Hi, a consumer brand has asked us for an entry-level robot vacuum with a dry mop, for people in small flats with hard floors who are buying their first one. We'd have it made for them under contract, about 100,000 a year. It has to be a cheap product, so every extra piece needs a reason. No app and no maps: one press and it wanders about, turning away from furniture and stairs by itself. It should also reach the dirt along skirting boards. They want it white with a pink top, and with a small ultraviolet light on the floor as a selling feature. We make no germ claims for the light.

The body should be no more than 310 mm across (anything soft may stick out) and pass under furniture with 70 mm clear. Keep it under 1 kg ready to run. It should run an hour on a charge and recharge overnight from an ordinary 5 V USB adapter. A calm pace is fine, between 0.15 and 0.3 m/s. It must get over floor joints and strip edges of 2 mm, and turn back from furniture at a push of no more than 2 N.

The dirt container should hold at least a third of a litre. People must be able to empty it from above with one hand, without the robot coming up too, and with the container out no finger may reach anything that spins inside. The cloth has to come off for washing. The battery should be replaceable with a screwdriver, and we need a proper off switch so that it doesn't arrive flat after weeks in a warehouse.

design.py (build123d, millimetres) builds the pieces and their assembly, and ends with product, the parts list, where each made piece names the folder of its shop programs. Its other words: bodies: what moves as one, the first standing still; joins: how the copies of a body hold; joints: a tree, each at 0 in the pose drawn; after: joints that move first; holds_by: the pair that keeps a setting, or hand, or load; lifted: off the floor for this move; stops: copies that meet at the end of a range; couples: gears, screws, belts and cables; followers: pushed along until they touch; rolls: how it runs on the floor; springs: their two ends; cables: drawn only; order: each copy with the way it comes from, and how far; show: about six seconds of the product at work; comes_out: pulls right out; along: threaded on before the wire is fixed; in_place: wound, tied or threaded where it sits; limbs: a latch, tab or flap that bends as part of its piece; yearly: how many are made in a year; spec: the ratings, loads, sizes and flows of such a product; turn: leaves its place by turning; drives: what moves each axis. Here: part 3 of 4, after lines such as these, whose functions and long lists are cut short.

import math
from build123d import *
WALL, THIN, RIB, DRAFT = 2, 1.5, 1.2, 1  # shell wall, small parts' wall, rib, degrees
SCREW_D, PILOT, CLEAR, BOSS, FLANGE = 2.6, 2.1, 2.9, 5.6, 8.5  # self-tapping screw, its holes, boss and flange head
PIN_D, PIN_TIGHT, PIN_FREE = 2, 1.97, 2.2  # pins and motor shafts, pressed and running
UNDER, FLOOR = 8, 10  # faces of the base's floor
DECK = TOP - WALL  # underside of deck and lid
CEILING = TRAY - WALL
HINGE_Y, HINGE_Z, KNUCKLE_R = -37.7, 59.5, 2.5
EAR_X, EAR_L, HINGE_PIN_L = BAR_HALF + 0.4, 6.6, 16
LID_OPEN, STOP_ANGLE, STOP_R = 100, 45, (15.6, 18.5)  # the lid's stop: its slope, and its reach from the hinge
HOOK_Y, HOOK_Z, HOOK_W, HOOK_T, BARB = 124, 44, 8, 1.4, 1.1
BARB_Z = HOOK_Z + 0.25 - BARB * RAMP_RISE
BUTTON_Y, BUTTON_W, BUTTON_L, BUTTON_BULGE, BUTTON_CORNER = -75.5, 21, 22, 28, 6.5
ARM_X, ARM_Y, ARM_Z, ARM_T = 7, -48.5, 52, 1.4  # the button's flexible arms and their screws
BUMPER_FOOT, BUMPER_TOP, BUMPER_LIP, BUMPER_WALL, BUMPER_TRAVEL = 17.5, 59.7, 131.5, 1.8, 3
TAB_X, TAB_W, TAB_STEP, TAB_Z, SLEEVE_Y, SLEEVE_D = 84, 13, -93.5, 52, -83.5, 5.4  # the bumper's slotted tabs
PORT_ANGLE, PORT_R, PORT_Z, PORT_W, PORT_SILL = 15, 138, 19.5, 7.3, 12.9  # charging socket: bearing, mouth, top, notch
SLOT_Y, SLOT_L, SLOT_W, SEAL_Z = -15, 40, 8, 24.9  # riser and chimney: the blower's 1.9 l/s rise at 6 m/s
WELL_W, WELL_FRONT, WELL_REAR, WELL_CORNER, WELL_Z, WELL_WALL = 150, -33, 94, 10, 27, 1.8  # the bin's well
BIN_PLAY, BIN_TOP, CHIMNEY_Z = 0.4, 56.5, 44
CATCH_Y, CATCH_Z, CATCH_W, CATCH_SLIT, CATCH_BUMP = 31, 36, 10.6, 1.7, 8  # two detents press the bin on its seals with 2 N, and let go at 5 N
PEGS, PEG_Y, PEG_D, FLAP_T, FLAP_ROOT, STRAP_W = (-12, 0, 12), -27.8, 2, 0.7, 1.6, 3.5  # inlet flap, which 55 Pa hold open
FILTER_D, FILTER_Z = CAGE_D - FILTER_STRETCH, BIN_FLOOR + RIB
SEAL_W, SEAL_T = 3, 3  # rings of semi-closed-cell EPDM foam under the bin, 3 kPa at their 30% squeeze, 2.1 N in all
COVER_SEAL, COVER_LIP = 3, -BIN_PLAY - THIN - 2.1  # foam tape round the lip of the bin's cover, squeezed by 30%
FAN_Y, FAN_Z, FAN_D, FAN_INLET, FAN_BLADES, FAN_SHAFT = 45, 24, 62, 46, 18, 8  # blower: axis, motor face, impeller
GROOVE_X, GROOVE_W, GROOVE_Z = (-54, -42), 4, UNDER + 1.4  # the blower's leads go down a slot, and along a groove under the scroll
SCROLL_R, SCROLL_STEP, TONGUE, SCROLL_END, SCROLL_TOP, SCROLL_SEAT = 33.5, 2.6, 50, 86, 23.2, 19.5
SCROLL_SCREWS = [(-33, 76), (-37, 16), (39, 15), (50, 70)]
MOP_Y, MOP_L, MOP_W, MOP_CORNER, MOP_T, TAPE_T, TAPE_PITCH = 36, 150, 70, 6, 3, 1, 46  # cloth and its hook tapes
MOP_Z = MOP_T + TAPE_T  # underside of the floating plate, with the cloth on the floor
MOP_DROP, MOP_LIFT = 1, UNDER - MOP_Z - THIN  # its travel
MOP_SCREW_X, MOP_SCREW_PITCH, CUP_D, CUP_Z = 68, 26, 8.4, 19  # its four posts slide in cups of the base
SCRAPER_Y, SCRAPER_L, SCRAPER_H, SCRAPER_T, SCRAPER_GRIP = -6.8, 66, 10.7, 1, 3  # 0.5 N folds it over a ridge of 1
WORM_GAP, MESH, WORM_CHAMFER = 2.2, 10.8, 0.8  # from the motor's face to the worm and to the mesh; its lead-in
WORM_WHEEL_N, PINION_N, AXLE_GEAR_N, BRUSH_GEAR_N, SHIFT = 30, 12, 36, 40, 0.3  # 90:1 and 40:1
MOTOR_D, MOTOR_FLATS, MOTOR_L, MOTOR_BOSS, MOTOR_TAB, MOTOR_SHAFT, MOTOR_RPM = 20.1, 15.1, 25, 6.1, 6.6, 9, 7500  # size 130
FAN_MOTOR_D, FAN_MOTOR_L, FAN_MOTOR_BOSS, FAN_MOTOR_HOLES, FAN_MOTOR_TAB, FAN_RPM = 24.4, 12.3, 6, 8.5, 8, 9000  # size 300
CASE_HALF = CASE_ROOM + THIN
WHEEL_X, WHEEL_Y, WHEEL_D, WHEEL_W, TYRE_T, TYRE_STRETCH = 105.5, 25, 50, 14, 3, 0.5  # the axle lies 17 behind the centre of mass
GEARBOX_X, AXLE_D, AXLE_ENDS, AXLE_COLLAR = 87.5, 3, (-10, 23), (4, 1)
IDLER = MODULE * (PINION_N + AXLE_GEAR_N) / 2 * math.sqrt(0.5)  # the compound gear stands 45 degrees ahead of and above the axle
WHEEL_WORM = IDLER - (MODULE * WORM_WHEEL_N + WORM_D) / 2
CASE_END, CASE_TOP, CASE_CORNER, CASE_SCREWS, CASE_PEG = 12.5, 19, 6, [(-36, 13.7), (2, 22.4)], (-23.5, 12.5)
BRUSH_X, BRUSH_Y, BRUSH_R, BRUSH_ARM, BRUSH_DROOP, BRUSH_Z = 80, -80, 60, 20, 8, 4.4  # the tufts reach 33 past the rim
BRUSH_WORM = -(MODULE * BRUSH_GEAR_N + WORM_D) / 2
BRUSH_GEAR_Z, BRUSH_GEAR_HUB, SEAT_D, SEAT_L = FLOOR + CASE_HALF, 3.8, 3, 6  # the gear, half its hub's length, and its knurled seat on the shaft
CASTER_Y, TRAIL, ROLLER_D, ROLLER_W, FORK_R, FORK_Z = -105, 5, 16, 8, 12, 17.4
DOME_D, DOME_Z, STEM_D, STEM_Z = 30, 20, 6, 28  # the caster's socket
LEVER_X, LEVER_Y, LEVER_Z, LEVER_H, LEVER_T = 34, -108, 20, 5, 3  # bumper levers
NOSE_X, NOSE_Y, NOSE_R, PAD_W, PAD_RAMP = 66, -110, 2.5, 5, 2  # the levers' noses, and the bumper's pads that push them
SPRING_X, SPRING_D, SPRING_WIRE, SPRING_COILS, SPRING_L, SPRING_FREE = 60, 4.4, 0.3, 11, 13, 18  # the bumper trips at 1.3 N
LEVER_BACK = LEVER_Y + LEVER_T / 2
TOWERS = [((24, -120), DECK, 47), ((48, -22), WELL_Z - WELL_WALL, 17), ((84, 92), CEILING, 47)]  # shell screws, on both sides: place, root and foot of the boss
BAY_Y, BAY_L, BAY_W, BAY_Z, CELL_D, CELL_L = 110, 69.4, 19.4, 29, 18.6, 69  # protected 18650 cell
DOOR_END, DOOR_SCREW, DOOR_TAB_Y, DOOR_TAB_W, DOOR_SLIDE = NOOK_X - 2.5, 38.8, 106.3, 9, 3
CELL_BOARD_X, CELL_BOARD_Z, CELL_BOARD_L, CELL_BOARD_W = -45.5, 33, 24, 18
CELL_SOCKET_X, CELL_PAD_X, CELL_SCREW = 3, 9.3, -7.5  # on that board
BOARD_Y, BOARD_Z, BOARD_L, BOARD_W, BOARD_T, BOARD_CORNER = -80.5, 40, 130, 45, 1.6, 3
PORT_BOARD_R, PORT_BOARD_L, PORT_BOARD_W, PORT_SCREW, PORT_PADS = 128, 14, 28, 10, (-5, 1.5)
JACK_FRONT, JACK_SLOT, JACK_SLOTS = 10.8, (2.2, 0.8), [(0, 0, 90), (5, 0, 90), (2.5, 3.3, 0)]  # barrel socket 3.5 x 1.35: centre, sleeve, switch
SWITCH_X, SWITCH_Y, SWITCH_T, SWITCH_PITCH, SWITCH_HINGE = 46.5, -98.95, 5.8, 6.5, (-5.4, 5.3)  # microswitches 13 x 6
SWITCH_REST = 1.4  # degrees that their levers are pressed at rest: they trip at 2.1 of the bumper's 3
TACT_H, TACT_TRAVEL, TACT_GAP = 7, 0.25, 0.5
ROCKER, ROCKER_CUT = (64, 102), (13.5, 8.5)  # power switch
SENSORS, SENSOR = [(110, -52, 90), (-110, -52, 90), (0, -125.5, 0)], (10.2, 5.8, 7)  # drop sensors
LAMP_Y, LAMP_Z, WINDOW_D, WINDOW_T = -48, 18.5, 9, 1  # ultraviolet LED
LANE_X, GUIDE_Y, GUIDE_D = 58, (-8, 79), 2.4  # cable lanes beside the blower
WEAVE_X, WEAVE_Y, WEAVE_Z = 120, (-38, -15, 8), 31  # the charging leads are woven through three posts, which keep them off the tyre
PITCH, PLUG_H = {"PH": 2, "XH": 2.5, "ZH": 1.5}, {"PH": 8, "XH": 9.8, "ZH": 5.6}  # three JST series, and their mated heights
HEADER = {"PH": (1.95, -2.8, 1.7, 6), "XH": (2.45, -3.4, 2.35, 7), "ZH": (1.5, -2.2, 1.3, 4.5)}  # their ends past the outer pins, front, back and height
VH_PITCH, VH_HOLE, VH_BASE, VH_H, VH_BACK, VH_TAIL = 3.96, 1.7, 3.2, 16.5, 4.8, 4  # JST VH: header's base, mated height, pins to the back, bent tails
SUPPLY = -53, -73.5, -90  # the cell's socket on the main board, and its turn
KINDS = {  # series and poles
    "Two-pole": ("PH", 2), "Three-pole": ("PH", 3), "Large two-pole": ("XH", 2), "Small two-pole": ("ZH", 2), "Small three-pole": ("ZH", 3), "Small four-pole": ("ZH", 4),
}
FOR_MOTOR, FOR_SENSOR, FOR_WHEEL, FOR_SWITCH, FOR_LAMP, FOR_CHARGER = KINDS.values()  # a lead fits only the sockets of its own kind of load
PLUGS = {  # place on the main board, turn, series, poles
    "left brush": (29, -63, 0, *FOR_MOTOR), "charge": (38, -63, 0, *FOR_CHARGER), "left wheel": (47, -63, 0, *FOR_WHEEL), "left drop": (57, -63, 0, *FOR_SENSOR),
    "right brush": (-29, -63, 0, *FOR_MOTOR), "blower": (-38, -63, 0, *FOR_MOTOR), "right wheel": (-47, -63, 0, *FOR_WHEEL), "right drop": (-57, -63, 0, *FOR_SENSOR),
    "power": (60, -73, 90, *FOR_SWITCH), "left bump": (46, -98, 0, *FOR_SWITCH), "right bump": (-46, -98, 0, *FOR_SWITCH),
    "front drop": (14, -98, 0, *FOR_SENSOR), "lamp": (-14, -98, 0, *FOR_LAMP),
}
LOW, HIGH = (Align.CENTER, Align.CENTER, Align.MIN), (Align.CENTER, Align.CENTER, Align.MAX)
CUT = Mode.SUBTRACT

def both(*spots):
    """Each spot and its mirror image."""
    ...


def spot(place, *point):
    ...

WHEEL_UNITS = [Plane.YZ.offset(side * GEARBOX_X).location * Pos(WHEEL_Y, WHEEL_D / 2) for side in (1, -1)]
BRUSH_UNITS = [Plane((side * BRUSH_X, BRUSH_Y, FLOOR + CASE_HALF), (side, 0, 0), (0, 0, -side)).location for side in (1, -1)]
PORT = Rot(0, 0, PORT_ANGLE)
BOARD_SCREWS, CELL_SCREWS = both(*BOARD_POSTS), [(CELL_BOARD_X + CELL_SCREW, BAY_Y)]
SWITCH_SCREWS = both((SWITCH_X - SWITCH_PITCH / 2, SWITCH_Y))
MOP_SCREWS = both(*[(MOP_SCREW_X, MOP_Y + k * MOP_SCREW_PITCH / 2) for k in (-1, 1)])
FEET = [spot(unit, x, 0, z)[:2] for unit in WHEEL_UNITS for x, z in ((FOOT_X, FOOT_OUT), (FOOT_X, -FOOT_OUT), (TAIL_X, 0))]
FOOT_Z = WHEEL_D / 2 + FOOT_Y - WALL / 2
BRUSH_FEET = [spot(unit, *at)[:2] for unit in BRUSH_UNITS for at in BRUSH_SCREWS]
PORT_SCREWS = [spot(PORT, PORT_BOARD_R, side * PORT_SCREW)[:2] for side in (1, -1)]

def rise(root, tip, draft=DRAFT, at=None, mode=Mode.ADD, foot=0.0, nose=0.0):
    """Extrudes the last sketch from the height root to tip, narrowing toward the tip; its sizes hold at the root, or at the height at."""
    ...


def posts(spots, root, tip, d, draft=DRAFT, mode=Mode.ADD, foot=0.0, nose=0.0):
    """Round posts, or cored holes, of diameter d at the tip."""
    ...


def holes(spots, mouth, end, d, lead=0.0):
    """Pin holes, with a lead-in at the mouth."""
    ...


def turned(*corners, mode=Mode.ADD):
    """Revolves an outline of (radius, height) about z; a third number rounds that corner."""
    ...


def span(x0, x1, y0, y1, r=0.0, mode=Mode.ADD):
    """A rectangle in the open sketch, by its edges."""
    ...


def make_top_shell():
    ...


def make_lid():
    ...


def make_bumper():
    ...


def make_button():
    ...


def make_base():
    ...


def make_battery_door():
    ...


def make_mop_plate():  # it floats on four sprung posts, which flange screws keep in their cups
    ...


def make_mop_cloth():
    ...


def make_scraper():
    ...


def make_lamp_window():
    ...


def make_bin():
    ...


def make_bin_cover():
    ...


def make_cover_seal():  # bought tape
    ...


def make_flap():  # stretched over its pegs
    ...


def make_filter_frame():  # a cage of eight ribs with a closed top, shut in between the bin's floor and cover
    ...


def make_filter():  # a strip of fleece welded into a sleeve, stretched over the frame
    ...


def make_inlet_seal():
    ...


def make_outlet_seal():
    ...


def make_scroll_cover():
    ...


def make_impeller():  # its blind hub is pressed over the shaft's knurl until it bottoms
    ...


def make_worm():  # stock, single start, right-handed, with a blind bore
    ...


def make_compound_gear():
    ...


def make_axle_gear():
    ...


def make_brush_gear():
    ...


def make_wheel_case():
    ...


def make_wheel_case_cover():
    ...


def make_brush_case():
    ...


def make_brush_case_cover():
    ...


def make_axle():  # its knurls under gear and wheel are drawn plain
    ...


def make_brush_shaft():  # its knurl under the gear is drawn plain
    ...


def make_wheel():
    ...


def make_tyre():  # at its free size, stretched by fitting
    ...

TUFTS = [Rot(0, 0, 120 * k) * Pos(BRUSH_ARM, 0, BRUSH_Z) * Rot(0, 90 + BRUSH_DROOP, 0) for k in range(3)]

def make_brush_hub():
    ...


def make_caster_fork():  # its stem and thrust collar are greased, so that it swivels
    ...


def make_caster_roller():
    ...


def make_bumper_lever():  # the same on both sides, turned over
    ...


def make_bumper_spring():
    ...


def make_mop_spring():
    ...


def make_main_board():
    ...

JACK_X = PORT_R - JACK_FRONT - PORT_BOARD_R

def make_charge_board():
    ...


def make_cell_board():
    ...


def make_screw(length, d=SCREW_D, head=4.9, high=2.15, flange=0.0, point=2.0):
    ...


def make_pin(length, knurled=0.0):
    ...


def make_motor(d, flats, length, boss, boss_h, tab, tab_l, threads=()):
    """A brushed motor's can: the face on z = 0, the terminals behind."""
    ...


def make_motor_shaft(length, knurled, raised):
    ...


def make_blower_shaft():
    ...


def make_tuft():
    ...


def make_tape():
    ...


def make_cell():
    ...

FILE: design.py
def make_microswitch():
    with BuildPart() as case:
        with BuildSketch():
            span(-6.4, 6.4, -1.5, 5, 0.4)
            with Locations(*both((SWITCH_PITCH / 2, 0))):
                Circle(PIN_D / 2 + 0.05, mode=CUT)
        extrude(amount=SWITCH_T / 2, both=True)
        with Locations((-1.5, 3.6)):
            Box(2.5, 2.8, 1.7, mode=CUT)  # the plunger's guide
        with Locations(SWITCH_HINGE):
            Cylinder(0.65, 3.4, mode=CUT)
        with Locations(*[(x, -3.25) for x in (-5.08, 0, 5.08)]):  # common, normally open, normally closed
            Box(0.5, 3.5, 1.2)
    return case.part


def make_microswitch_lever():
    with BuildPart() as lever:
        with Locations(Location(SWITCH_HINGE, 12.5)):
            Cylinder(0.6, 3.2)
            Box(10.8, 0.3, 3.2, align=(Align.MIN, Align.CENTER, Align.CENTER))
        with Locations((-1.5, 5.05)):
            Cylinder(0.8, 2.1, rotation=(90, 0, 0))  # plunger
    return lever.part


def make_tact_switch():
    with BuildPart() as body:
        Box(6, 6, 3.5, align=LOW)
        holes([(0, 0)], 3.5, 2.7 - TACT_TRAVEL, 3.7)
        with GridLocations(7.5, 4.5, 2, 2):
            Box(1.6, 0.7, 0.3, align=LOW)
    return body.part


def make_tact_plunger():
    with BuildPart() as plunger:
        posts([(0, 0)], 2.7, TACT_H, 3.5, 0)
    return plunger.part


def make_rocker_housing():
    length, width = ROCKER_CUT
    with BuildPart() as housing:
        with BuildSketch():
            RectangleRounded(15, 10.5, 1)
        extrude(amount=1.5)
        Box(length - 0.3, width - 0.3, 10.5, align=HIGH)
        with BuildSketch(Plane.XZ):  # snap wedges
            end = length / 2 - 0.2
            Polygon((end, -1.8), (end + 0.75, -2.3), (end, -6.8), align=None)
            mirror(about=Plane.YZ)
        extrude(amount=1.9, both=True)
        with Locations((0, 0, -4)):
            Box(length - 2.3, width - 1.7, 10, align=LOW, mode=CUT)
        with Locations((0, 0, 0.75)):
            Cylinder(0.65, width - 0.8, rotation=(90, 0, 0), mode=CUT)
        with Locations((0, 0, -10.5), (5, 0, -10.5)):
            Box(0.8, 2.8, 6, align=HIGH)
    return housing.part


def make_rocker():
    r = ROCKER_CUT[0] / 2 - 1.3
    with BuildPart() as rocker:
        with BuildSketch(Plane.XZ):
            Circle(r)
            Polygon((0, 1.05), (r, 2.1), (r, -2), (-r, -2), (-r, 2.1), align=None, mode=Mode.INTERSECT)
        extrude(amount=ROCKER_CUT[1] / 2 - 1, both=True)
        Cylinder(0.6, ROCKER_CUT[1] - 0.9, rotation=(90, 0, 0))
    return rocker.part


def make_jack():
    with BuildPart() as jack:
        with Locations((JACK_FRONT, 0, 0)):
            Box(2.5, 6.4, 6.5, align=(Align.MAX, Align.CENTER, Align.MIN))
            Box(11.5, 6.4, 3.6, align=(Align.MAX, Align.CENTER, Align.MIN))
        with Locations(Location((JACK_FRONT, 0, 3.6), (0, -90, 0))):
            Cylinder(2.6, 11.5, align=LOW)
            Cylinder(1.95, 8.5, align=LOW, mode=CUT)
            with Locations((0, 0, 1)):
                Cylinder(0.65, 8, align=LOW)
        with Locations(*[Location((x, y, 0.5), turn) for x, y, turn in JACK_SLOTS]):
            Box(1.6, 0.3, 3.5, align=HIGH)
    return jack.part


def make_drop_sensor():
    with BuildPart() as sensor:
        Box(*SENSOR, align=LOW)
        holes(both((2.3, 0)), 0, 1, 3.2)  # emitter and receiver look down
        with Locations((0, 0, SENSOR[2])):
            with GridLocations(2.5, 0, 3, 1):
                Box(0.5, 0.5, 3, align=LOW)
    return sensor.part


def make_lamp():
    with BuildPart() as lamp:
        turned((0, 0), (2.9, 0), (2.9, 1), (2.5, 1), (2.5, 8.6, 2.4), (0, 8.6))
        with Locations(*both((1.27, 0))):
            Box(0.5, 0.5, 4, align=HIGH)
    return lamp.part


def make_socket(series, poles):
    """JST B..B-PH-K, B..B-XH-A or B..B-ZR, about its row of pins."""
    end, front, back, high = HEADER[series]
    half = PITCH[series] * (poles - 1) / 2 + end
    with BuildPart() as socket:
        with BuildSketch():
            span(-half, half, front, back)
        extrude(amount=high)
        with BuildSketch():
            span(0.55 - half, half - 0.55, front + 0.6, back - 0.6)
            span(-0.6, 0.6, 0, back + 0.3)  # keyway
        rise(1.5, high, 0, mode=CUT)
    return socket.part


def make_plug(series, poles):
    """JST PHR, XHP or ZHR housing with crimped contacts."""
    end, front, back, high = HEADER[series]
    half = PITCH[series] * (poles - 1) / 2 + end
    with BuildPart() as plug:
        with BuildSketch():
            span(0.52 - half, half - 0.52, front + 0.57, back - 0.57)
            span(-0.5, 0.5, 0, back - 0.1)
        rise(1.5, high + 0.5, 0)
        with BuildSketch():
            span(0.05 - half, half - 0.05, front + 0.2, back - 0.1)
        rise(high + 0.5, PLUG_H[series], 0)
    return plug.part


VH_PINS = [(k * VH_PITCH, 0) for k in (-1, 0, 1)]


def make_supply_socket(side_entry):
    """JST B3P-VH, or B3PS-VH with its pins bent down to the board; the square pins are drawn round"""
    with BuildPart() as socket:
        with BuildSketch():
            span(-5.9, 5.9, -VH_BACK, 2)
        extrude(amount=VH_BASE)
        with BuildSketch():  # the wall that the plug's latch catches
            span(-4.7, 4.7, 2, 3.7)
        extrude(amount=9.4)
        posts(VH_PINS, -VH_TAIL if side_entry else -3.7, 10.9, 1.14, 0)
        if side_entry:
            with Locations(*[(x, 0, -VH_TAIL) for x, y in VH_PINS]):
                Box(1.16, VH_BACK + 3.4, 1.16, align=(Align.CENTER, Align.MAX, Align.CENTER))
    return socket.part


def make_supply_plug():
    """JST VHR-3N housing with crimped contacts and its thumb latch."""
    with BuildPart() as plug:
        with BuildSketch():
            span(-5.9, 5.9, -4.6, 1.8)
        rise(VH_BASE, VH_H, 0)
        holes(VH_PINS, VH_BASE, 11.5, 1.1)
        with BuildSketch(Plane.YZ):
            span(3.8, 4.8, 6, VH_H - 0.5)
            span(1.8, 3.8, 10, 11.5)
        extrude(amount=2.5, both=True)
    return plug.part


# ---- Assembly
def motor_place(unit, x, y):
    """A motor whose worm meets its wheel at (x, y) of a gear case."""
    return unit * Plane((x - MESH, y, 0), (0, 1, 0), (1, 0, 0)).location


MOTORS = [motor_place(unit, -IDLER, WHEEL_WORM) for unit in WHEEL_UNITS] + [motor_place(unit, 0, BRUSH_WORM) for unit in BRUSH_UNITS]
AXLES = [WHEEL_UNITS[0], WHEEL_UNITS[1] * Rot(180, 0, 0)]
WHEELS = [axle * Pos(0, 0, WHEEL_X - GEARBOX_X) for axle in AXLES]
BRUSHES = [Location((side * BRUSH_X, BRUSH_Y), 90 + side * 45) for side in (1, -1)]
LEVERS = [Pos(LEVER_X, LEVER_Y, LEVER_Z), Pos(-LEVER_X, LEVER_Y, LEVER_Z) * Rot(0, 180, 0)]
SWITCHES = [Pos(SWITCH_X, SWITCH_Y, LEVER_Z) * Rot(180, 0, 0), Pos(-SWITCH_X, SWITCH_Y, LEVER_Z) * Rot(0, 0, 180)]
FAN_MOTOR = Pos(0, FAN_Y, FAN_Z)
TACT = Pos(0, BUTTON_Y, BOARD_Z + BOARD_T)
POWER = Pos(*ROCKER, UNDER) * Rot(180, 0, 0)
CHARGE_BOARD = PORT * Pos(PORT_BOARD_R, 0, PORT_Z + BOARD_T) * Rot(180, 0, 0)
CELL_BOARD = Pos(CELL_BOARD_X, BAY_Y, CELL_BOARD_Z + BOARD_T) * Rot(180, 0, 0)
CELL_SOCKET = CELL_BOARD * Location((CELL_SOCKET_X, 0, BOARD_T), -90)
SUPPLY_SOCKET = Location((*SUPPLY[:2], BOARD_Z + BOARD_T), SUPPLY[2]) * Pos(0, -VH_TAIL, VH_BACK) * Rot(90, 0, 0)
SWITCH_PRESSED = Pos(*SWITCH_HINGE) * Rot(0, 0, -SWITCH_REST) * Pos(*SWITCH_HINGE).inverse()
DROPS = [Location((x, y, FLOOR), turn) for x, y, turn in SENSORS]
SOCKETS = {name: Location((x, y, BOARD_Z + BOARD_T), turn) for name, (x, y, turn, series, poles) in PLUGS.items()}
sockets_of = lambda kind: [SOCKETS[name] for name in PLUGS if PLUGS[name][3:] == kind]
from_above = lambda spots, z: [Pos(x, y, z) for x, y in spots]
from_below = lambda spots, z: [Pos(x, y, z) * Rot(180, 0, 0) for x, y in spots]

if __name__ == "__main__":
    screw, long_screw, flange_screw, motor_screw = make_screw(8), make_screw(10), make_screw(8, flange=FLANGE), make_screw(4, 2, 4, 1.6, point=0.25)
    motor, motor_shaft, worm = make_motor(MOTOR_D, MOTOR_FLATS, MOTOR_L, MOTOR_BOSS, 1.6, MOTOR_TAB, 3), make_motor_shaft(MOTOR_SHAFT, WORM_GAP + 0.5, 0.015), make_worm()
    case, case_cover, compound, axle_gear = make_wheel_case(), make_wheel_case_cover(), make_compound_gear(), make_axle_gear()
    axle, wheel, tyre, gear_pin, hinge_pin = make_axle(), make_wheel(), make_tyre(), make_pin(18), make_pin(HINGE_PIN_L, 5)
    brush_half, brush_cover, brush_gear = make_brush_case(), make_brush_case_cover(), make_brush_gear()
    brush_shaft, hub, tuft, tape = make_brush_shaft(), make_brush_hub(), make_tuft(), make_tape()
    lever, lever_spring, switch, switch_lever, sensor = make_bumper_lever(), make_bumper_spring(), make_microswitch(), make_microswitch_lever(), make_drop_sensor()
    switch_screw, mop_spring, supply_plug = make_screw(12, 2, 3.8, 1.65, point=1.6), make_mop_spring(), make_supply_plug()
    sockets, plugs = ({kind: make(*kind) for kind in KINDS.values()} for make in (make_socket, make_plug))
    assembly = Compound(children=[
        make_base(),  # Base-1
        make_top_shell(),  # Top shell-1
        make_lid(),  # Lid-1
        make_bumper(),  # Bumper-1
        make_button(),  # Button-1
        *[Pos(side * (EAR_X + EAR_L), HINGE_Y, HINGE_Z) * Rot(0, -side * 90, 0) * hinge_pin for side in (1, -1)],  # Hinge pin
        make_battery_door(),  # Battery door-1
        make_mop_plate(),  # Mop plate-1
        *[place * mop_spring for place in from_above(MOP_SCREWS, MOP_Z + THIN)],  # Mop spring
        *[Pos(0, MOP_Y + k * TAPE_PITCH / 2, MOP_T) * tape for k in (-1, 1)],  # Mop tape
        Pos(0, MOP_Y) * make_mop_cloth(),  # Mop cloth-1
        Pos(0, SCRAPER_Y + SCRAPER_T / 2, UNDER + SCRAPER_GRIP - SCRAPER_H / 2) * Rot(90, 0, 0) * make_scraper(),  # Scraper-1
        make_bin(),  # Bin-1
        make_bin_cover(),  # Bin cover-1
        Pos(0, (WELL_FRONT + WELL_REAR) / 2, BIN_TOP - COVER_SEAL) * make_cover_seal(),  # Cover seal-1
        make_flap(),  # Flap-1
        Pos(0, FAN_Y, FILTER_Z) * make_filter(),  # Filter-1
        Pos(0, FAN_Y) * make_filter_frame(),  # Filter frame-1
        Pos(0, SLOT_Y, WELL_Z - SEAL_T) * make_inlet_seal(),  # Inlet seal-1
        Pos(0, FAN_Y, WELL_Z - SEAL_T) * make_outlet_seal(),  # Outlet seal-1
        make_scroll_cover(),  # Scroll cover-1
        Pos(0, FAN_Y) * make_impeller(),  # Impeller-1
        FAN_MOTOR * make_motor(FAN_MOTOR_D, 0, FAN_MOTOR_L, FAN_MOTOR_BOSS, 1.2, FAN_MOTOR_TAB, 2.5, both((FAN_MOTOR_HOLES, 0))),  # Blower motor-1
        FAN_MOTOR * make_blower_shaft(),  # Blower motor shaft-1
        *[place * motor for place in MOTORS],  # Motor
        *[place * motor_shaft for place in MOTORS],  # Motor shaft
        *[place * Pos(0, 0, WORM_GAP) * worm for place in MOTORS],  # Worm
        *[unit * case for unit in WHEEL_UNITS],  # Wheel case
        *[unit * case_cover for unit in WHEEL_UNITS],  # Wheel case cover
        *[unit * Pos(-IDLER, IDLER, -9) * gear_pin for unit in WHEEL_UNITS],  # Gear pin
        *[unit * Pos(-IDLER, IDLER) * compound for unit in WHEEL_UNITS],  # Compound gear
        *[unit * axle_gear for unit in WHEEL_UNITS],  # Axle gear
        *[place * axle for place in AXLES],  # Axle
        *[place * wheel for place in WHEELS],  # Wheel
        *[place * tyre for place in WHEELS],  # Tyre
        *[unit * brush_half for unit in BRUSH_UNITS],  # Brush case
        *[unit * brush_cover for unit in BRUSH_UNITS],  # Brush case cover
        *[place * brush_gear for place in from_above(both((BRUSH_X, BRUSH_Y)), BRUSH_GEAR_Z)],  # Brush gear
        *[place * brush_shaft for place in BRUSHES],  # Brush shaft
        *[place * hub for place in BRUSHES],  # Brush hub
        *[place * arm * tuft for place in BRUSHES for arm in TUFTS],  # Bristle tuft
        Pos(0, CASTER_Y) * make_caster_fork(),  # Caster fork-1
        Pos(0, CASTER_Y + TRAIL, ROLLER_D / 2) * Rot(0, 90, 0) * make_caster_roller(),  # Caster roller-1
        Pos(-6, CASTER_Y + TRAIL, ROLLER_D / 2) * Rot(0, 90, 0) * make_pin(12, 1.7),  # Roller pin-1
        *[place * lever for place in LEVERS],  # Bumper lever
        *[Pos(side * SPRING_X, LEVER_BACK, LEVER_Z) * Rot(-90, 0, 0) * lever_spring for side in (1, -1)],  # Bumper spring
        *[place * switch for place in SWITCHES],  # Microswitch
        *[place * SWITCH_PRESSED * switch_lever for place in SWITCHES],  # Microswitch lever
        Pos(0, BOARD_Y, BOARD_Z) * make_main_board(),  # Main board-1
        TACT * make_tact_switch(),  # Tactile switch-1
        TACT * make_tact_plunger(),  # Tactile switch plunger-1
        *[place * sockets[FOR_MOTOR] for place in sockets_of(FOR_MOTOR)],  # Two-pole socket
        *[place * sockets[FOR_SENSOR] for place in sockets_of(FOR_SENSOR)],  # Three-pole socket
        *[place * sockets[FOR_WHEEL] for place in sockets_of(FOR_WHEEL)],  # Large two-pole socket
        *[place * sockets[FOR_SWITCH] for place in sockets_of(FOR_SWITCH)],  # Small two-pole socket
        SOCKETS["lamp"] * sockets[FOR_LAMP],  # Small three-pole socket-1
        SOCKETS["charge"] * sockets[FOR_CHARGER],  # Small four-pole socket-1
        *[place * plugs[FOR_MOTOR] for place in sockets_of(FOR_MOTOR)],  # Two-pole plug
        *[place * plugs[FOR_SENSOR] for place in sockets_of(FOR_SENSOR)],  # Three-pole plug
        *[place * plugs[FOR_WHEEL] for place in sockets_of(FOR_WHEEL)],  # Large two-pole plug
        *[place * plugs[FOR_SWITCH] for place in sockets_of(FOR_SWITCH)],  # Small two-pole plug
        SOCKETS["lamp"] * plugs[FOR_LAMP],  # Small three-pole plug-1
        SOCKETS["charge"] * plugs[FOR_CHARGER],  # Small four-pole plug-1
        SUPPLY_SOCKET * make_supply_socket(True),  # Supply socket-1
        CELL_SOCKET * make_supply_socket(False),  # Bay socket-1
        *[place * supply_plug for place in (SUPPLY_SOCKET, CELL_SOCKET)],  # Supply plug
        CHARGE_BOARD * make_charge_board(),  # Charge board-1
        CHARGE_BOARD * Pos(JACK_X, 0, BOARD_T) * make_jack(),  # Charging socket-1
        CELL_BOARD * make_cell_board(),  # Cell board-1
        POWER * make_rocker_housing(),  # Power switch-1
        POWER * Pos(0, 0, 0.75) * Rot(0, -11, 0) * make_rocker(),  # Power switch rocker-1
        Pos(0, BAY_Y, FLOOR + CELL_D / 2) * Rot(0, 90, 0) * make_cell(),  # Cell-1
        *[place * sensor for place in DROPS],  # Drop sensor
        Pos(0, LAMP_Y, LAMP_Z + 1) * Rot(180, 0, 0) * make_lamp(),  # Ultraviolet LED-1
        Pos(0, LAMP_Y, UNDER) * make_lamp_window(),  # Lamp window-1
        *[unit * Pos(x, y, WALL) * screw for unit in WHEEL_UNITS for x, y in CASE_SCREWS],  # Case screw
        *[place * screw for place in from_above(FEET, FOOT_Z + WALL)],  # Foot screw

        *[place * screw for place in from_above(SCROLL_SCREWS, SCROLL_SEAT + 1.7)],  # Scroll screw
        *[place * screw for place in from_above(BOARD_SCREWS, BOARD_Z + BOARD_T) + from_above(PORT_SCREWS, PORT_Z + BOARD_T) + from_above(CELL_SCREWS, CELL_BOARD_Z + BOARD_T)],  # Board screw
        *[place * flange_screw for place in from_above(MOP_SCREWS, CUP_Z + MOP_DROP)],  # Mop plate screw
        *[place * screw for place in from_below(both((ARM_X, ARM_Y)), ARM_Z)],  # Button screw
        *[place * screw for at, root, top in TOWERS for place in from_below(both(at), top - WALL)],  # Shell screw
        *[place * screw for place in from_below([(DOOR_SCREW, BAY_Y)], UNDER)],  # Door screw
        *[place * long_screw for place in from_above(BRUSH_FEET, FLOOR + CASE_HALF + WALL)],  # Brush case screw
        *[place * flange_screw for place in from_above([(0, CASTER_Y)], STEM_Z + 0.3) + from_above(both((LEVER_X, LEVER_Y)), LEVER_Z + LEVER_H / 2 + 0.3)],  # Flange screw
        *[place * flange_screw for place in from_below(both((TAB_X, SLEEVE_Y)), TAB_Z - 0.1)],  # Flange screw
        *[place * motor_screw for place in from_above(both((FAN_MOTOR_HOLES, FAN_Y)), FAN_Z + THIN)],  # Motor screw
        *[place * switch_screw for place in from_above(SWITCH_SCREWS, LEVER_Z + SWITCH_T / 2)],  # Switch screw
    ])


def lead(corners, d, colour):
    """One wire through its corners, each rounded to the widest bend that its legs allow, but starting at most 5 d from the corner."""
    points = [Vector(c) for c in corners]
    legs = [b - a for a, b in zip(points, points[1:])]
    stations = [(points[0], legs[0])]
    for k, (before, after) in enumerate(zip(legs, legs[1:])):
        shares = (before.length * (0.9 if k == 0 else 0.48), after.length * (0.9 if k == len(legs) - 2 else 0.48))
        run = min(*shares, 5 * d)
        stations += [(points[k + 1] - before.normalized() * run, before), (points[k + 1] + after.normalized() * run, after)]
    stations.append((points[-1], legs[-1]))
    return {"d": d, "finish": f"{colour} plastic", "through": [["chassis", [round(v, 2) for v in p], [round(v, 3) for v in way.normalized()]] for p, way in stations]}


def harness(name, route, d=1.0):
    """The leads of one plug. route(k, pin) gives the corners of the lead at place k (-1 to 1) from above the plug to its terminal."""
    series, poles = kind = PLUGS[name][3:]
    wired = 3 if kind == FOR_SENSOR else 2  # further poles only key the plug
    leads = []
    for n, colour in enumerate(COLOURS[:wired]):
        pin = Vector(spot(SOCKETS[name], (n - (poles - 1) / 2) * PITCH[series], 0, PLUG_H[series]))
        leads.append(lead([pin, (pin.X, pin.Y, ARCH), *route(2 * n / (wired - 1) - 1, pin)], d, colour))
    return leads


def side_harness(name, s):
    """The leads of brush, wheel, drop sensor and bumper switch of one side."""
    brush, wheel = (lambda k, m=m: spot(m, k * MOTOR_TAB, 0, -MOTOR_L - 3) for m in (MOTORS[2 + (s < 0)], MOTORS[s < 0]))
    drop = lambda k: spot(DROPS[s < 0], -k * s * 2.5, 0, SENSOR[2] + 3)
    bump = lambda k: spot(SWITCHES[s < 0], -2.54 + k * s * 2.54, -5)
    return [
        *harness(f"{name} brush", lambda k, p: [(p.X, -53, ARCH), (p.X, -53, 36), (p.X, brush(k)[1], 32), (p.X, *brush(k)[1:]), brush(k)] if k > 0
                 else [(p.X, -54, ARCH), (p.X, -54, brush(k)[2]), brush(k)]),
        *harness(f"{name} wheel", lambda k, p: [(p.X, -48 - k * s, ARCH), (s * GEARBOX_X, -47 - k * s, 44), (s * GEARBOX_X, -47 - k * s, wheel(-k * s)[2]), wheel(-k * s)]),
        *harness(f"{name} drop", lambda k, p: [(p.X, -53 - k * s * 1.3, ARCH), (*drop(k)[:2], 50), drop(k)]),
        *harness(f"{name} bump", lambda k, p: [(p.X, -108, ARCH), (p.X, -108, 33), (bump(k)[0], -89, 33), (bump(k)[0], -89, LEVER_Z), bump(k)]),
    ]


def power_lead(k, pin):
    """From the main board along the left of the blower to the power switch."""
    x, z, terminal = BOARD_L / 2 + 6 + k * 1.6, 20.5 + k * 1.6, ROCKER[0] + 2.5 + k * 2.5
    return [(x, pin.Y, ARCH), (x, pin.Y, 37), (x, -44, 37), (x, -44, z), (LANE_X + 2, -30, z), (LANE_X + 2, 86, z), (terminal, 93, 22), (terminal, ROCKER[1] - 1.4, 22)]


def charge_lead(k, pin):
    """From the main board round the left wheel, outside, inside and outside of its three posts, to the charge board."""
    (first, middle, last), z, pad = WEAVE_Y, WEAVE_Z - 4 + k, charge_pad(k)
    front, high = first - 3, 33 + k
    return [(pin.X, front, ARCH - 2), (pin.X, front, high), (GEARBOX_X + 8, front, high), (WEAVE_X + 4, front, z),
            (WEAVE_X - 2.6, middle, z), (WEAVE_X + 2.3, last, z), (WEAVE_X + 7.5, pad[1], z), (*pad[:2], z), pad]


def supply_lead(k):
    """From the main board's plug along the right of the blower to the cell board."""
    pin, pad = Vector(spot(SUPPLY_SOCKET, k * VH_PITCH, 0, VH_H)), Vector(spot(CELL_BOARD, CELL_PAD_X, -k * VH_PITCH))
    x, z, rear = pin.X - 8.5 - k * 2, 19 - k * 2, -LANE_X - 10 - k * 2
    return [pin, (x, pin.Y, pin.Z), (x, -58, 38), (x + 8, -44, z), (-LANE_X - 2, -30, z), (-LANE_X - 2, 86, z), (rear, pad.Y - 7, z), (rear, pad.Y - 7, 44), (pad.X, pad.Y, 44), pad]


def pack_lead(k, side, z):
    """The cell's own lead, 80 long: from the plug in the bay along a corner beside the door to the cell's far end."""
    pin, y = spot(CELL_SOCKET, k * VH_PITCH, 0, VH_H), BAY_Y + side
    return [pin, (*pin[:2], z), (0.5 - CELL_L / 2, y, z), (CELL_L / 2 - 14, y, z), (CELL_L / 2 - 4, BAY_Y + side * 0.85, z + abs(side) - 6.2)]


ARCH = BOARD_Z + BOARD_T + PLUG_H["PH"] + 5.5  # the leads arch over under the deck
COLOURS = "red", "black", "yellow"
SUPPLY_LEADS = [(-1, 1.5, "red"), (0, 1.5, "black"), (1, 1.3, "yellow")]  # 20 AWG, and for the thermistor 22 AWG, the thinnest that a JST VH contact takes
charge_pad = lambda k: spot(CHARGE_BOARD, PORT_PADS[0], k * PORT_PADS[1])
fan_tab = lambda k: (k * FAN_MOTOR_TAB, FAN_Y - k, UNDER + 0.8)

# Cell rail: 3.7 V, 1.46 A at work and 5.3 A with all five motors stalled, from the plug in the bay over the cell board and 20 AWG leads to the
#   supply socket (both JST VH, 10 A), a self-resetting fuse that holds 3 A, and an SiS415DNT (35 A) to all loads. The power switch works its gate, plug "power".
# Charging rail: 5 V from the socket over plug "charge" to the TP4056. It charges at 0.3 A in 7.3 hours, not at 0.5 A
#   A red and a green LED under the button show charging and full, with the power switch on or off.
# Wheel motors: an H-bridge of AO3401A and AO3400A (4 A) and a shunt each, 0.25 A running and 0.8 A at stall, plugs "left wheel" and "right wheel".
# Brush motors: one AO3400A and a shunt for both, 0.2 A each running and 0.8 A at stall, plugs "left brush" and "right brush".
# Blower motor: AO3400A and a shunt, 0.5 A running; it is started on a ramp and cut off above 1.2 A, plug "blower".
# Ultraviolet LED: AO3400A, 15 mA, off when the drop sensors see no floor, plug "lamp".
# Drop sensors (supply, ground, signal): 45 mA from a rail that an AO3401A switches off at rest, plugs "... drop". They and the bumper switches,
#   plugs "... bump", are inputs of the ATmega3208. At rest, on the charger too, the robot sleeps on 0.05 mA, so that the charge ends.
# Stop: the button, half a second's stall of a wheel, brush or the blower, a minute without a bump (it is stuck), the charger, or a cell
#   under 3.1 V makes the controller switch all drives off and sleep. The power switch cuts them.
# Backing: for at most half the time that the robot has just driven straight forward, since no sensor looks down at the rear.
# Plugs: wheels JST XH 2-pole (3 A); brushes and blower PH 2-pole, drop sensors PH 3-pole (2 A); switches ZH 2-pole, lamp ZH 3-pole and
#   charger ZH 4-pole (1 A), so that no lead fits where it does harm.
# The sleeves that relieve the soldered ends of the leads are not drawn
cables = [
    *side_harness("left", 1), *side_harness("right", -1),
    *[lead(supply_lead(k), d, colour) for k, d, colour in SUPPLY_LEADS],
    *[lead(pack_lead(k, *seat), d, colour) for (k, d, colour), seat in zip(SUPPLY_LEADS, ((-8.8, FLOOR + 1), (-7, FLOOR + 0.9), (8, FLOOR + 1)))],
    *harness("power", power_lead),
    *harness("blower", lambda k, p: [(p.X, -45, ARCH), (p.X, -45, 14), (2.5 - LANE_X + k, -30, 14), (2.5 - LANE_X + k, FAN_Y - k * 1.3, 14),
                                     (GROOVE_X[1] - 5, FAN_Y - k * 1.3, fan_tab(k)[2]), (fan_tab(k)[0] - 3, FAN_Y - k * 1.3, fan_tab(k)[2]), fan_tab(k)]),
    *harness("charge", charge_lead),
    *harness("front drop", lambda k, p: [(p.X, -109, ARCH), (k * 2.5, SENSORS[2][1], 42), spot(DROPS[2], k * 2.5, 0, SENSOR[2] + 3)]),
    *harness("lamp", lambda k, p: [(p.X, -108, ARCH), (p.X, -108, 35), (k * 1.27, LAMP_Y, 35), (k * 1.27, LAMP_Y, LAMP_Z + 5)]),
]


# ---- The product
def copies(name, *numbers):
    return [f"{name}-{n}" for n in numbers]


def put(names, way=None, travel=70):
    step = {"put": [names] if isinstance(names, str) else names}
    return step | {"from": list(way), "travel": travel} if way else step


def way_of(place, *direction):
    return [round(b - a, 3) for a, b in zip(spot(place, 0, 0, 0), spot(place, *direction))]


def hinge(name, place, on="chassis", **more):
    return {"name": name, "type": "hinge", "on": on, "moves": name, "at": spot(place, 0, 0, 0), "axis": way_of(place, 0, 0, 1), **more}


def made(material, finish, **more):
    return {"material": material, "finish": finish, **more}


def bought(name, material, finish, grams, **more):
    return {"bought": name, "material": material, "finish": finish, "grams": grams, **more}


def motor_unit(n):
    return [f"Motor-{n}", f"Motor shaft-{n}", f"Worm-{n}"]


def wheel_module(n):
    out = way_of(AXLES[n - 1], 0, 0, 1)
    return [
        {"group": f"axle {n}", "steps": [put(f"Axle gear-{n}"), put(f"Axle-{n}", out, 40)]},
        {"group": f"wheel {n}", "steps": [put(f"Wheel-{n}"), put(f"Tyre-{n}", out, 20)]},
        {"group": f"wheel module {n}", "steps": [
            put(f"Wheel case-{n}"), *[put(name, LEFT, 45) for name in (f"Gear pin-{n}", motor_unit(n), f"Compound gear-{n}", f"@axle {n}", f"Wheel case cover-{n}")],
            put(copies("Case screw", 2 * n - 1, 2 * n), LEFT, 20), put(f"@wheel {n}", out, 20)]},
    ]


def brush_drive(n):
    """On the bench: the shaft is pressed through the lower half into the gear, up to its shoulder."""
    lower, upper = (f"Brush case cover-{n}", f"Brush case-{n}")[::1 if n == 1 else -1]
    return {"group": f"brush drive {n}", "steps": [put(f"Brush gear-{n}"), put(lower, DOWN, 30), put(f"Brush shaft-{n}", DOWN, 30), put(motor_unit(n + 2), UP, 30), put(upper, UP, 30)]}


UP, DOWN, LEFT, RIGHT = (0, 0, 1), (0, 0, -1), (1, 0, 0), (-1, 0, 0)
SIDES = ((1, "left", 1), (2, "right", -1))
WHITE, BLACK, NATURAL = "#e4e7e5 plastic", "black plastic", "white plastic"
WHEEL_RATIO = WORM_WHEEL_N * AXLE_GEAR_N / PINION_N
BOARD_SOCKETS, BOARD_PLUGS = ([f"{name} {half}-{n + 1}" for name, kind in KINDS.items() for n in range(len(sockets_of(kind)))] for half in ("socket", "plug"))
MOTOR = f"small brushed DC motor 130, 3.7 V, {MOTOR_RPM} rpm, 0.5 W, with suppression capacitor and acetal worm 6 x 12, module 0.5, fitted"
FAN_MOTOR_NAME = f"small brushed DC motor 300, 3.7 V, {FAN_RPM} rpm, 1.8 W, with knurled shaft and suppression capacitor"
MICROSWITCH, TACTILE = "lever microswitch 12.8 x 5.8, 1 A, 0.4 N, solder pins", "tactile switch 6 x 6 x 7, surface mount, 1.6 N"
FLANGE_SCREW = bought("self-tapping screw 2.6 x 8 with flange head 8.5, cross recess", "steel", "zinc steel", 0.8,
                      threads=[{"male": True, "d": SCREW_D, "pitch": -1.17, "from": [0, 0, 0], "to": [0, 0, -8]}])
POWER_SWITCH = "rocker switch KCD11, snap-in 13.5 x 8.5, 1-pole, 3 A"
LEVER_SWING = math.degrees(math.atan2(BUMPER_TRAVEL, NOSE_X - LEVER_X))
BUTTON_ROOT = ARM_Y - 6
BUTTON_SWING = math.degrees(math.atan2(TACT_GAP + TACT_TRAVEL, BUTTON_ROOT - BUTTON_Y))
LID_HINGE = Pos(0, HINGE_Y, HINGE_Z) * Rot(0, 90, 0)
MADE = {
    "Base": made("ABS", BLACK), "Top shell": made("ABS", WHITE), "Lid": made("ABS", "#eaa9c6 plastic"), "Bumper": made("ABS", WHITE), "Button": made("ABS", WHITE),
    "Battery door": made("ABS", BLACK), "Mop plate": made("ABS", BLACK), "Scraper": made("rubber", "black rubber"),
    "Mop cloth": made("felt", "light blue felt"), "Filter": made("felt", "white felt"),  # looped microfibre and polyester fleece
    "Bin": made("ABS", "clear"), "Bin cover": made("ABS", "clear"), "Flap": made("TPE", "grey rubber"), "Filter frame": made("PP", "grey plastic"),
    "Inlet seal": made("foam", "black foam"), "Outlet seal": made("foam", "black foam"),  # semi-closed-cell EPDM sealing foam, 100 kg/m3, 3 kPa at 30%, self-adhesive
    "Scroll cover": made("ABS", BLACK), "Impeller": made("ABS", BLACK),
    "Wheel case": made("acetal (POM)", BLACK), "Wheel case cover": made("acetal (POM)", BLACK),
    "Compound gear": made("PA6", NATURAL), "Axle gear": made("acetal (POM)", NATURAL), "Axle": made("cold-heading steel C10C", "nickel"),
    "Wheel": made("ABS", "grey plastic"), "Tyre": made("TPE", "black rubber"), "Brush case": made("acetal (POM)", BLACK), "Brush case cover": made("acetal (POM)", BLACK),
    "Brush gear": made("PA6", NATURAL), "Brush shaft": made("cold-heading steel C10C", "nickel"), "Brush hub": made("PP", BLACK),
    "Caster fork": made("acetal (POM)", BLACK), "Caster roller": made("acetal (POM)", NATURAL), "Bumper lever": made("acetal (POM)", NATURAL),
    "Bumper spring": made("stainless steel 304", "stainless steel"), "Mop spring": made("stainless steel 304", "stainless steel"), "Lamp window": made("PET", "clear"),
    "Main board": made("FR4", "green"), "Charge board": made("FR4", "green"), "Cell board": made("FR4", "green"),
}

product = {
    "name": "Slim robot vacuum with dry mop",
    "yearly": 100000,
    "pieces": {
        **{name: {"folder": name.lower().replace(" ", "_"), **piece} for name, piece in MADE.items()},
        "Motor": bought(MOTOR, "steel", "zinc steel", 16.6), "Motor shaft": bought(MOTOR, "steel", "steel", 0.27), "Worm": bought(MOTOR, "pom", NATURAL, 0.3),
        "Blower motor": bought(FAN_MOTOR_NAME, "steel", "zinc steel", 21.6, threads=[{"male": False, "d": 2, "pitch": 0.4, "from": [x, y, 0], "to": [x, y, -3]} for x, y in both((FAN_MOTOR_HOLES, 0))]),
        "Blower motor shaft": bought(FAN_MOTOR_NAME, "steel", "steel", 0.24),
        "Cell": bought("lithium-ion cell 18650, 3.7 V 2000 mAh, with protection board, thermistor and leads", "steel", "blue plastic", 45),
        "Microswitch": bought(MICROSWITCH, "pbt", BLACK, 0.52), "Microswitch lever": bought(MICROSWITCH, "stainless steel 301", "stainless steel", 0.1),
        "Tactile switch": bought(TACTILE, "pa6", BLACK, 0.25), "Tactile switch plunger": bought(TACTILE, "pom", "grey plastic", 0.05),
        "Power switch": bought(POWER_SWITCH, "pa66", BLACK, 1.4), "Power switch rocker": bought(POWER_SWITCH, "pa66", "red plastic", 0.5),
        "Charging socket": bought("DC jack DC-002 for a 3.5 x 1.35 plug, 12 V 1 A", "pbt", BLACK, 0.57),
        "Drop sensor": bought("infrared reflective sensor TCRT5000", "pc", BLACK, 0.3),  # the two of its four pins that share the ground lead are drawn as one
        "Ultraviolet LED": bought("LED 5 mm, ultraviolet 395 nm, 3.2 V 20 mA", "epoxy", "clear", 0.3),
        "Two-pole socket": bought("connector JST PH header B2B-PH-K, 2 A", "pa66", NATURAL, 0.12), "Three-pole socket": bought("connector JST PH header B3B-PH-K, 2 A", "pa66", NATURAL, 0.17),
        "Two-pole plug": bought("connector JST PH housing PHR-2 with contacts", "pa66", NATURAL, 0.1), "Three-pole plug": bought("connector JST PH housing PHR-3 with contacts", "pa66", NATURAL, 0.15),
        "Large two-pole socket": bought("connector JST XH header B2B-XH-A, 3 A", "pa66", NATURAL, 0.23), "Large two-pole plug": bought("connector JST XH housing XHP-2 with contacts", "pa66", NATURAL, 0.2),
        "Small two-pole socket": bought("connector JST ZH header B2B-ZR, 1 A", "pa66", NATURAL, 0.06), "Small three-pole socket": bought("connector JST ZH header B3B-ZR, 1 A", "pa66", NATURAL, 0.08),
        "Small two-pole plug": bought("connector JST ZH housing ZHR-2 with contacts", "pa66", NATURAL, 0.05), "Small three-pole plug": bought("connector JST ZH housing ZHR-3 with contacts", "pa66", NATURAL, 0.06),
        "Small four-pole socket": bought("connector JST ZH header B4B-ZR, 1 A", "pa66", NATURAL, 0.1), "Small four-pole plug": bought("connector JST ZH housing ZHR-4 with contacts", "pa66", NATURAL, 0.07),
        "Supply socket": bought("connector JST VH header B3PS-VH, 10 A", "pa66", NATURAL, 1.2), "Bay socket": bought("connector JST VH header B3P-VH, 10 A", "pa66", NATURAL, 1),
        "Supply plug": bought("connector JST VH housing VHR-3N with contacts", "pa66", NATURAL, 1.2),
        "Bristle tuft": bought("nylon bristle tuft 2.7 x 48, with its anchor wire", "nylon bristles", BLACK, 0.3, flexible=True),
        "Cover seal": bought("soft foam sealing tape 3 x 3, 520 long, self-adhesive", "foam", "black foam", 0.3),  # its butt joint is not drawn
        "Mop tape": bought("hook tape 16 x 120, self-adhesive", "fabric", "black fabric", 1),
        "Hinge pin": bought(f"steel pin 2 x {HINGE_PIN_L}, one end knurled", "steel", "nickel", 0.4), "Roller pin": bought("steel pin 2 x 12, one end knurled", "steel", "nickel", 0.3),
        "Gear pin": {"bought": "ISO2338 2x18"},
        **{f"{use} screw": {"bought": "TAPPING 2.6x8"} for use in ("Case", "Foot", "Scroll", "Board", "Button", "Shell", "Door")},
        "Brush case screw": {"bought": "TAPPING 2.6x10"}, "Switch screw": {"bought": "TAPPING 2x12"}, "Motor screw": {"bought": "ISO7045 M2x4"},  # the motor screws have a locking patch
        "Flange screw": FLANGE_SCREW, "Mop plate screw": FLANGE_SCREW,
    },
    "bodies": {
        "chassis": ["Base-1"], "lid": ["Lid-1"], "bumper": ["Bumper-1"], "blower": ["Impeller-1", "Blower motor shaft-1"],
        "bin": ["Bin-1", "Bin cover-1", "Cover seal-1", "Flap-1", "Filter-1", "Filter frame-1", "Inlet seal-1", "Outlet seal-1"],
        "mop": ["Mop plate-1", "Mop cloth-1", *copies("Mop tape", 1, 2), *copies("Mop plate screw", 1, 2, 3, 4)],
        "caster swivel": ["Caster fork-1", "Roller pin-1", "Flange screw-1"], "caster roller": ["Caster roller-1"],
        "button switch": ["Tactile switch plunger-1"], "power switch": ["Power switch rocker-1"],
        **{f"{side} {body}": names for n, side, s in SIDES for body, names in {
            "wheel": [f"Wheel-{n}", f"Tyre-{n}", f"Axle-{n}", f"Axle gear-{n}"], "compound gear": [f"Compound gear-{n}"], "wheel rotor": [f"Motor shaft-{n}", f"Worm-{n}"],
            "brush": [f"Brush gear-{n}", f"Brush shaft-{n}", f"Brush hub-{n}", *copies("Bristle tuft", 3 * n - 2, 3 * n - 1, 3 * n)],
            "brush rotor": [f"Motor shaft-{n + 2}", f"Worm-{n + 2}"], "lever": [f"Bumper lever-{n}"], "bump switch": [f"Microswitch lever-{n}"]}.items()},
    },
    "joins": [
        *[[f"{a}-{n}", f"{b}-{n}", "press"] for n in (1, 2) for a, b in (("Axle", "Axle gear"), ("Axle", "Wheel"), ("Brush shaft", "Brush gear"))],
        *[[soft, seat, "press"] for soft, seat in (("Tyre-1", "Wheel-1"), ("Tyre-2", "Wheel-2"), ("Flap-1", "Bin-1"), ("Filter-1", "Filter frame-1"))],  # stretched on
        *[[f"Brush hub-{n}", f"Brush shaft-{n}", "snap"] for n in (1, 2)],  # the barbs are ramped, so that a hand pulls the brush off
        *[[f"Bristle tuft-{n}", f"Brush hub-{(n + 2) // 3}", "press"] for n in range(1, 7)],  # stapled: the anchor wire bites into the hole's wall
        *[[name, "Base-1", "glue"] for name in ("Lamp window-1", "Scraper-1", "Ultraviolet LED-1", *copies("Drop sensor", 1, 2, 3))],
        *[[name, "Top shell-1", "press"] for name in copies("Hinge pin", 1, 2)],
        ["Impeller-1", "Blower motor shaft-1", "press"], ["Roller pin-1", "Caster fork-1", "press"], ["Power switch-1", "Base-1", "snap"],
        ["Bin cover-1", "Bin-1", "snap"], ["Inlet seal-1", "Bin-1", "glue"], ["Outlet seal-1", "Bin-1", "glue"], ["Cover seal-1", "Bin cover-1", "glue"],
        *[[tape, "Mop plate-1", "glue"] for tape in copies("Mop tape", 1, 2)],
        *[[tape, "Mop cloth-1", "sew"] for tape in copies("Mop tape", 1, 2)],  # the hooks catch in the cloth's loops, and it peels off for washing
        *[[name, "Main board-1", "solder"] for name in ("Tactile switch-1", "Supply socket-1", *BOARD_SOCKETS)],
        *[[plug, socket, "press"] for plug, socket in zip(BOARD_PLUGS, BOARD_SOCKETS)],  # friction locks, pulled by hand
        ["Supply plug-1", "Supply socket-1", "press"], ["Supply plug-2", "Bay socket-1", "press"],  # the contacts grip the pins; the latch's barb is not drawn
        ["Charging socket-1", "Charge board-1", "solder"], ["Bay socket-1", "Cell board-1", "solder"],
    ],
    "joints": [
        *[joint for n, side, s in SIDES for joint in (
            hinge(f"{side} wheel", Pos(s * WHEEL_X, WHEEL_Y, WHEEL_D / 2) * Rot(0, 90, 0)),
            hinge(f"{side} compound gear", WHEEL_UNITS[n - 1] * Pos(-IDLER, IDLER)),
            hinge(f"{side} wheel rotor", MOTORS[n - 1]),
            hinge(f"{side} brush", BRUSH_UNITS[n - 1]),
            hinge(f"{side} brush rotor", MOTORS[n + 1]),
            hinge(f"{side} lever", LEVERS[n - 1], range=[-0.3, LEVER_SWING + 0.1]),
            hinge(f"{side} bump switch", SWITCHES[n - 1] * Pos(*SWITCH_HINGE) * Rot(180, 0, 0), range=[-SWITCH_REST, 9.2]))],
        hinge("blower", FAN_MOTOR),
        hinge("caster swivel", Pos(0, CASTER_Y, DOME_Z)),
        hinge("caster roller", Pos(0, CASTER_Y + TRAIL, ROLLER_D / 2) * Rot(0, 90, 0), on="caster swivel"),
        {"name": "bumper", "type": "slide", "on": "chassis", "moves": "bumper", "at": [0, SLEEVE_Y, TAB_Z], "axis": [0, 1, 0], "range": [0, BUMPER_TRAVEL]},  # it also yaws by 1 degree in its slots
        {"name": "mop", "type": "slide", "on": "chassis", "moves": "mop", "at": [0, MOP_Y, CUP_Z], "axis": UP, "range": [-MOP_DROP, MOP_LIFT], "lifted": True},  # it also tilts by 1 degree in its cups
        hinge("lid", LID_HINGE, range=[0, LID_OPEN], holds_by="hand"),
        {"name": "bin", "type": "slide", "on": "chassis", "moves": "bin", "at": [0, 30, WELL_Z], "axis": UP, "range": [0, 45], "after": {"lid": LID_OPEN}, "comes_out": True, "holds_by": "hand"},
        {"name": "button switch", "type": "slide", "on": "chassis", "moves": "button switch", "at": spot(TACT, 0, 0, TACT_H), "axis": DOWN, "range": [0, TACT_TRAVEL]},
        hinge("power switch", POWER * Pos(0, 0, 0.75) * Rot(-90, 0, 0), range=[0, 22], holds_by=["Power switch rocker-1", "Power switch-1"]),
    ],
    "limbs": [
        {"name": "button", "of": "Button-1", "box": [[-15, BUTTON_Y - 15, 45], [15, BUTTON_ROOT, 65]], "at": [0, BUTTON_ROOT, ARM_Z + ARM_T / 2], "axis": [1, 0, 0], "range": [0, BUTTON_SWING]},
        {"name": "hook", "of": "Lid-1", "box": [[-10, HOOK_Y - 3, BARB_Z - 4], [10, HOOK_Y + 3, DECK - 2]], "at": [0, HOOK_Y - HOOK_T / 2, DECK - 2], "axis": [-1, 0, 0], "range": [0, 5]},
        *[{"name": f"{side} detent", "of": "Top shell-1", "at": [s * (WELL_W / 2 + 1.4), CATCH_Y, CEILING - 2], "axis": [0, -s, 0], "range": [0, 4.2],
           "box": [[s * (WELL_W / 2 + 1) + k * 2, CATCH_Y + k * (CATCH_W / 2 + 0.5), z] for k, z in ((-1, CATCH_Z - 2), (1, CEILING - 2))]} for n, side, s in SIDES],
        {"name": "flap", "of": "Flap-1", "box": [[-SLOT_L, PEG_Y + 3, CHIMNEY_Z - 1], [SLOT_L, 0, CHIMNEY_Z + 2]], "at": [0, PEG_Y + 3, CHIMNEY_Z + FLAP_T / 2], "axis": [1, 0, 0], "range": [0, 40]},
    ],
    "stops": [
        {"joint": "bumper", "at": 0, "between": ["Bumper-1", "Top shell-1"]}, {"joint": "bumper", "at": BUMPER_TRAVEL, "between": ["Bumper-1", "Top shell-1"]},
        {"joint": "lid", "at": 0, "between": ["Lid-1", "Top shell-1"]}, {"joint": "lid", "at": LID_OPEN, "between": ["Lid-1", "Top shell-1"]},
        {"joint": "bin", "at": 0, "between": ["Bin-1", "Top shell-1"]},
        {"joint": "mop", "at": -MOP_DROP, "between": ["Mop plate screw-1", "Base-1"]}, {"joint": "mop", "at": MOP_LIFT, "between": ["Mop plate-1", "Base-1"]},
    ],
    "couples": [couple for n, side, s in SIDES for couple in (
        {"follows": f"{side} compound gear", "drive": f"{side} wheel", "ratio": -AXLE_GEAR_N / PINION_N, "between": [f"Compound gear-{n}", f"Axle gear-{n}"]},
        {"follows": f"{side} wheel rotor", "drive": f"{side} compound gear", "ratio": -WORM_WHEEL_N, "between": [f"Worm-{n}", f"Compound gear-{n}"]},
        {"follows": f"{side} brush rotor", "drive": f"{side} brush", "ratio": -BRUSH_GEAR_N, "between": [f"Worm-{n + 2}", f"Brush gear-{n}"]})],
    "followers": [
        *[follower for n, side, s in SIDES for follower in (
            {"joint": f"{side} lever", "between": [f"Bumper lever-{n}", "Bumper-1"], "toward": -1},
            {"joint": f"{side} bump switch", "between": [f"Microswitch lever-{n}", f"Bumper lever-{n}"], "toward": -1},
            {"joint": f"{side} detent", "between": [f"{side} detent", "Bin-1"], "toward": -1})],
        {"joint": "hook", "between": ["hook", "Top shell-1"], "toward": -1},
        {"joint": "button switch", "between": ["Tactile switch plunger-1", "button"], "toward": -1},
    ],
    "springs": [
        *[{"copy": f"Bumper spring-{n}", "from": ["chassis", [s * SPRING_X, LEVER_BACK + SPRING_L, LEVER_Z]], "to": [f"{side} lever", [s * SPRING_X, LEVER_BACK, LEVER_Z]]} for n, side, s in SIDES],
        *[{"copy": f"Mop spring-{n}", "from": ["chassis", [x, y, CUP_Z - THIN]], "to": ["mop", [x, y, MOP_Z + THIN]]} for n, (x, y) in enumerate(MOP_SCREWS, 1)],
    ],
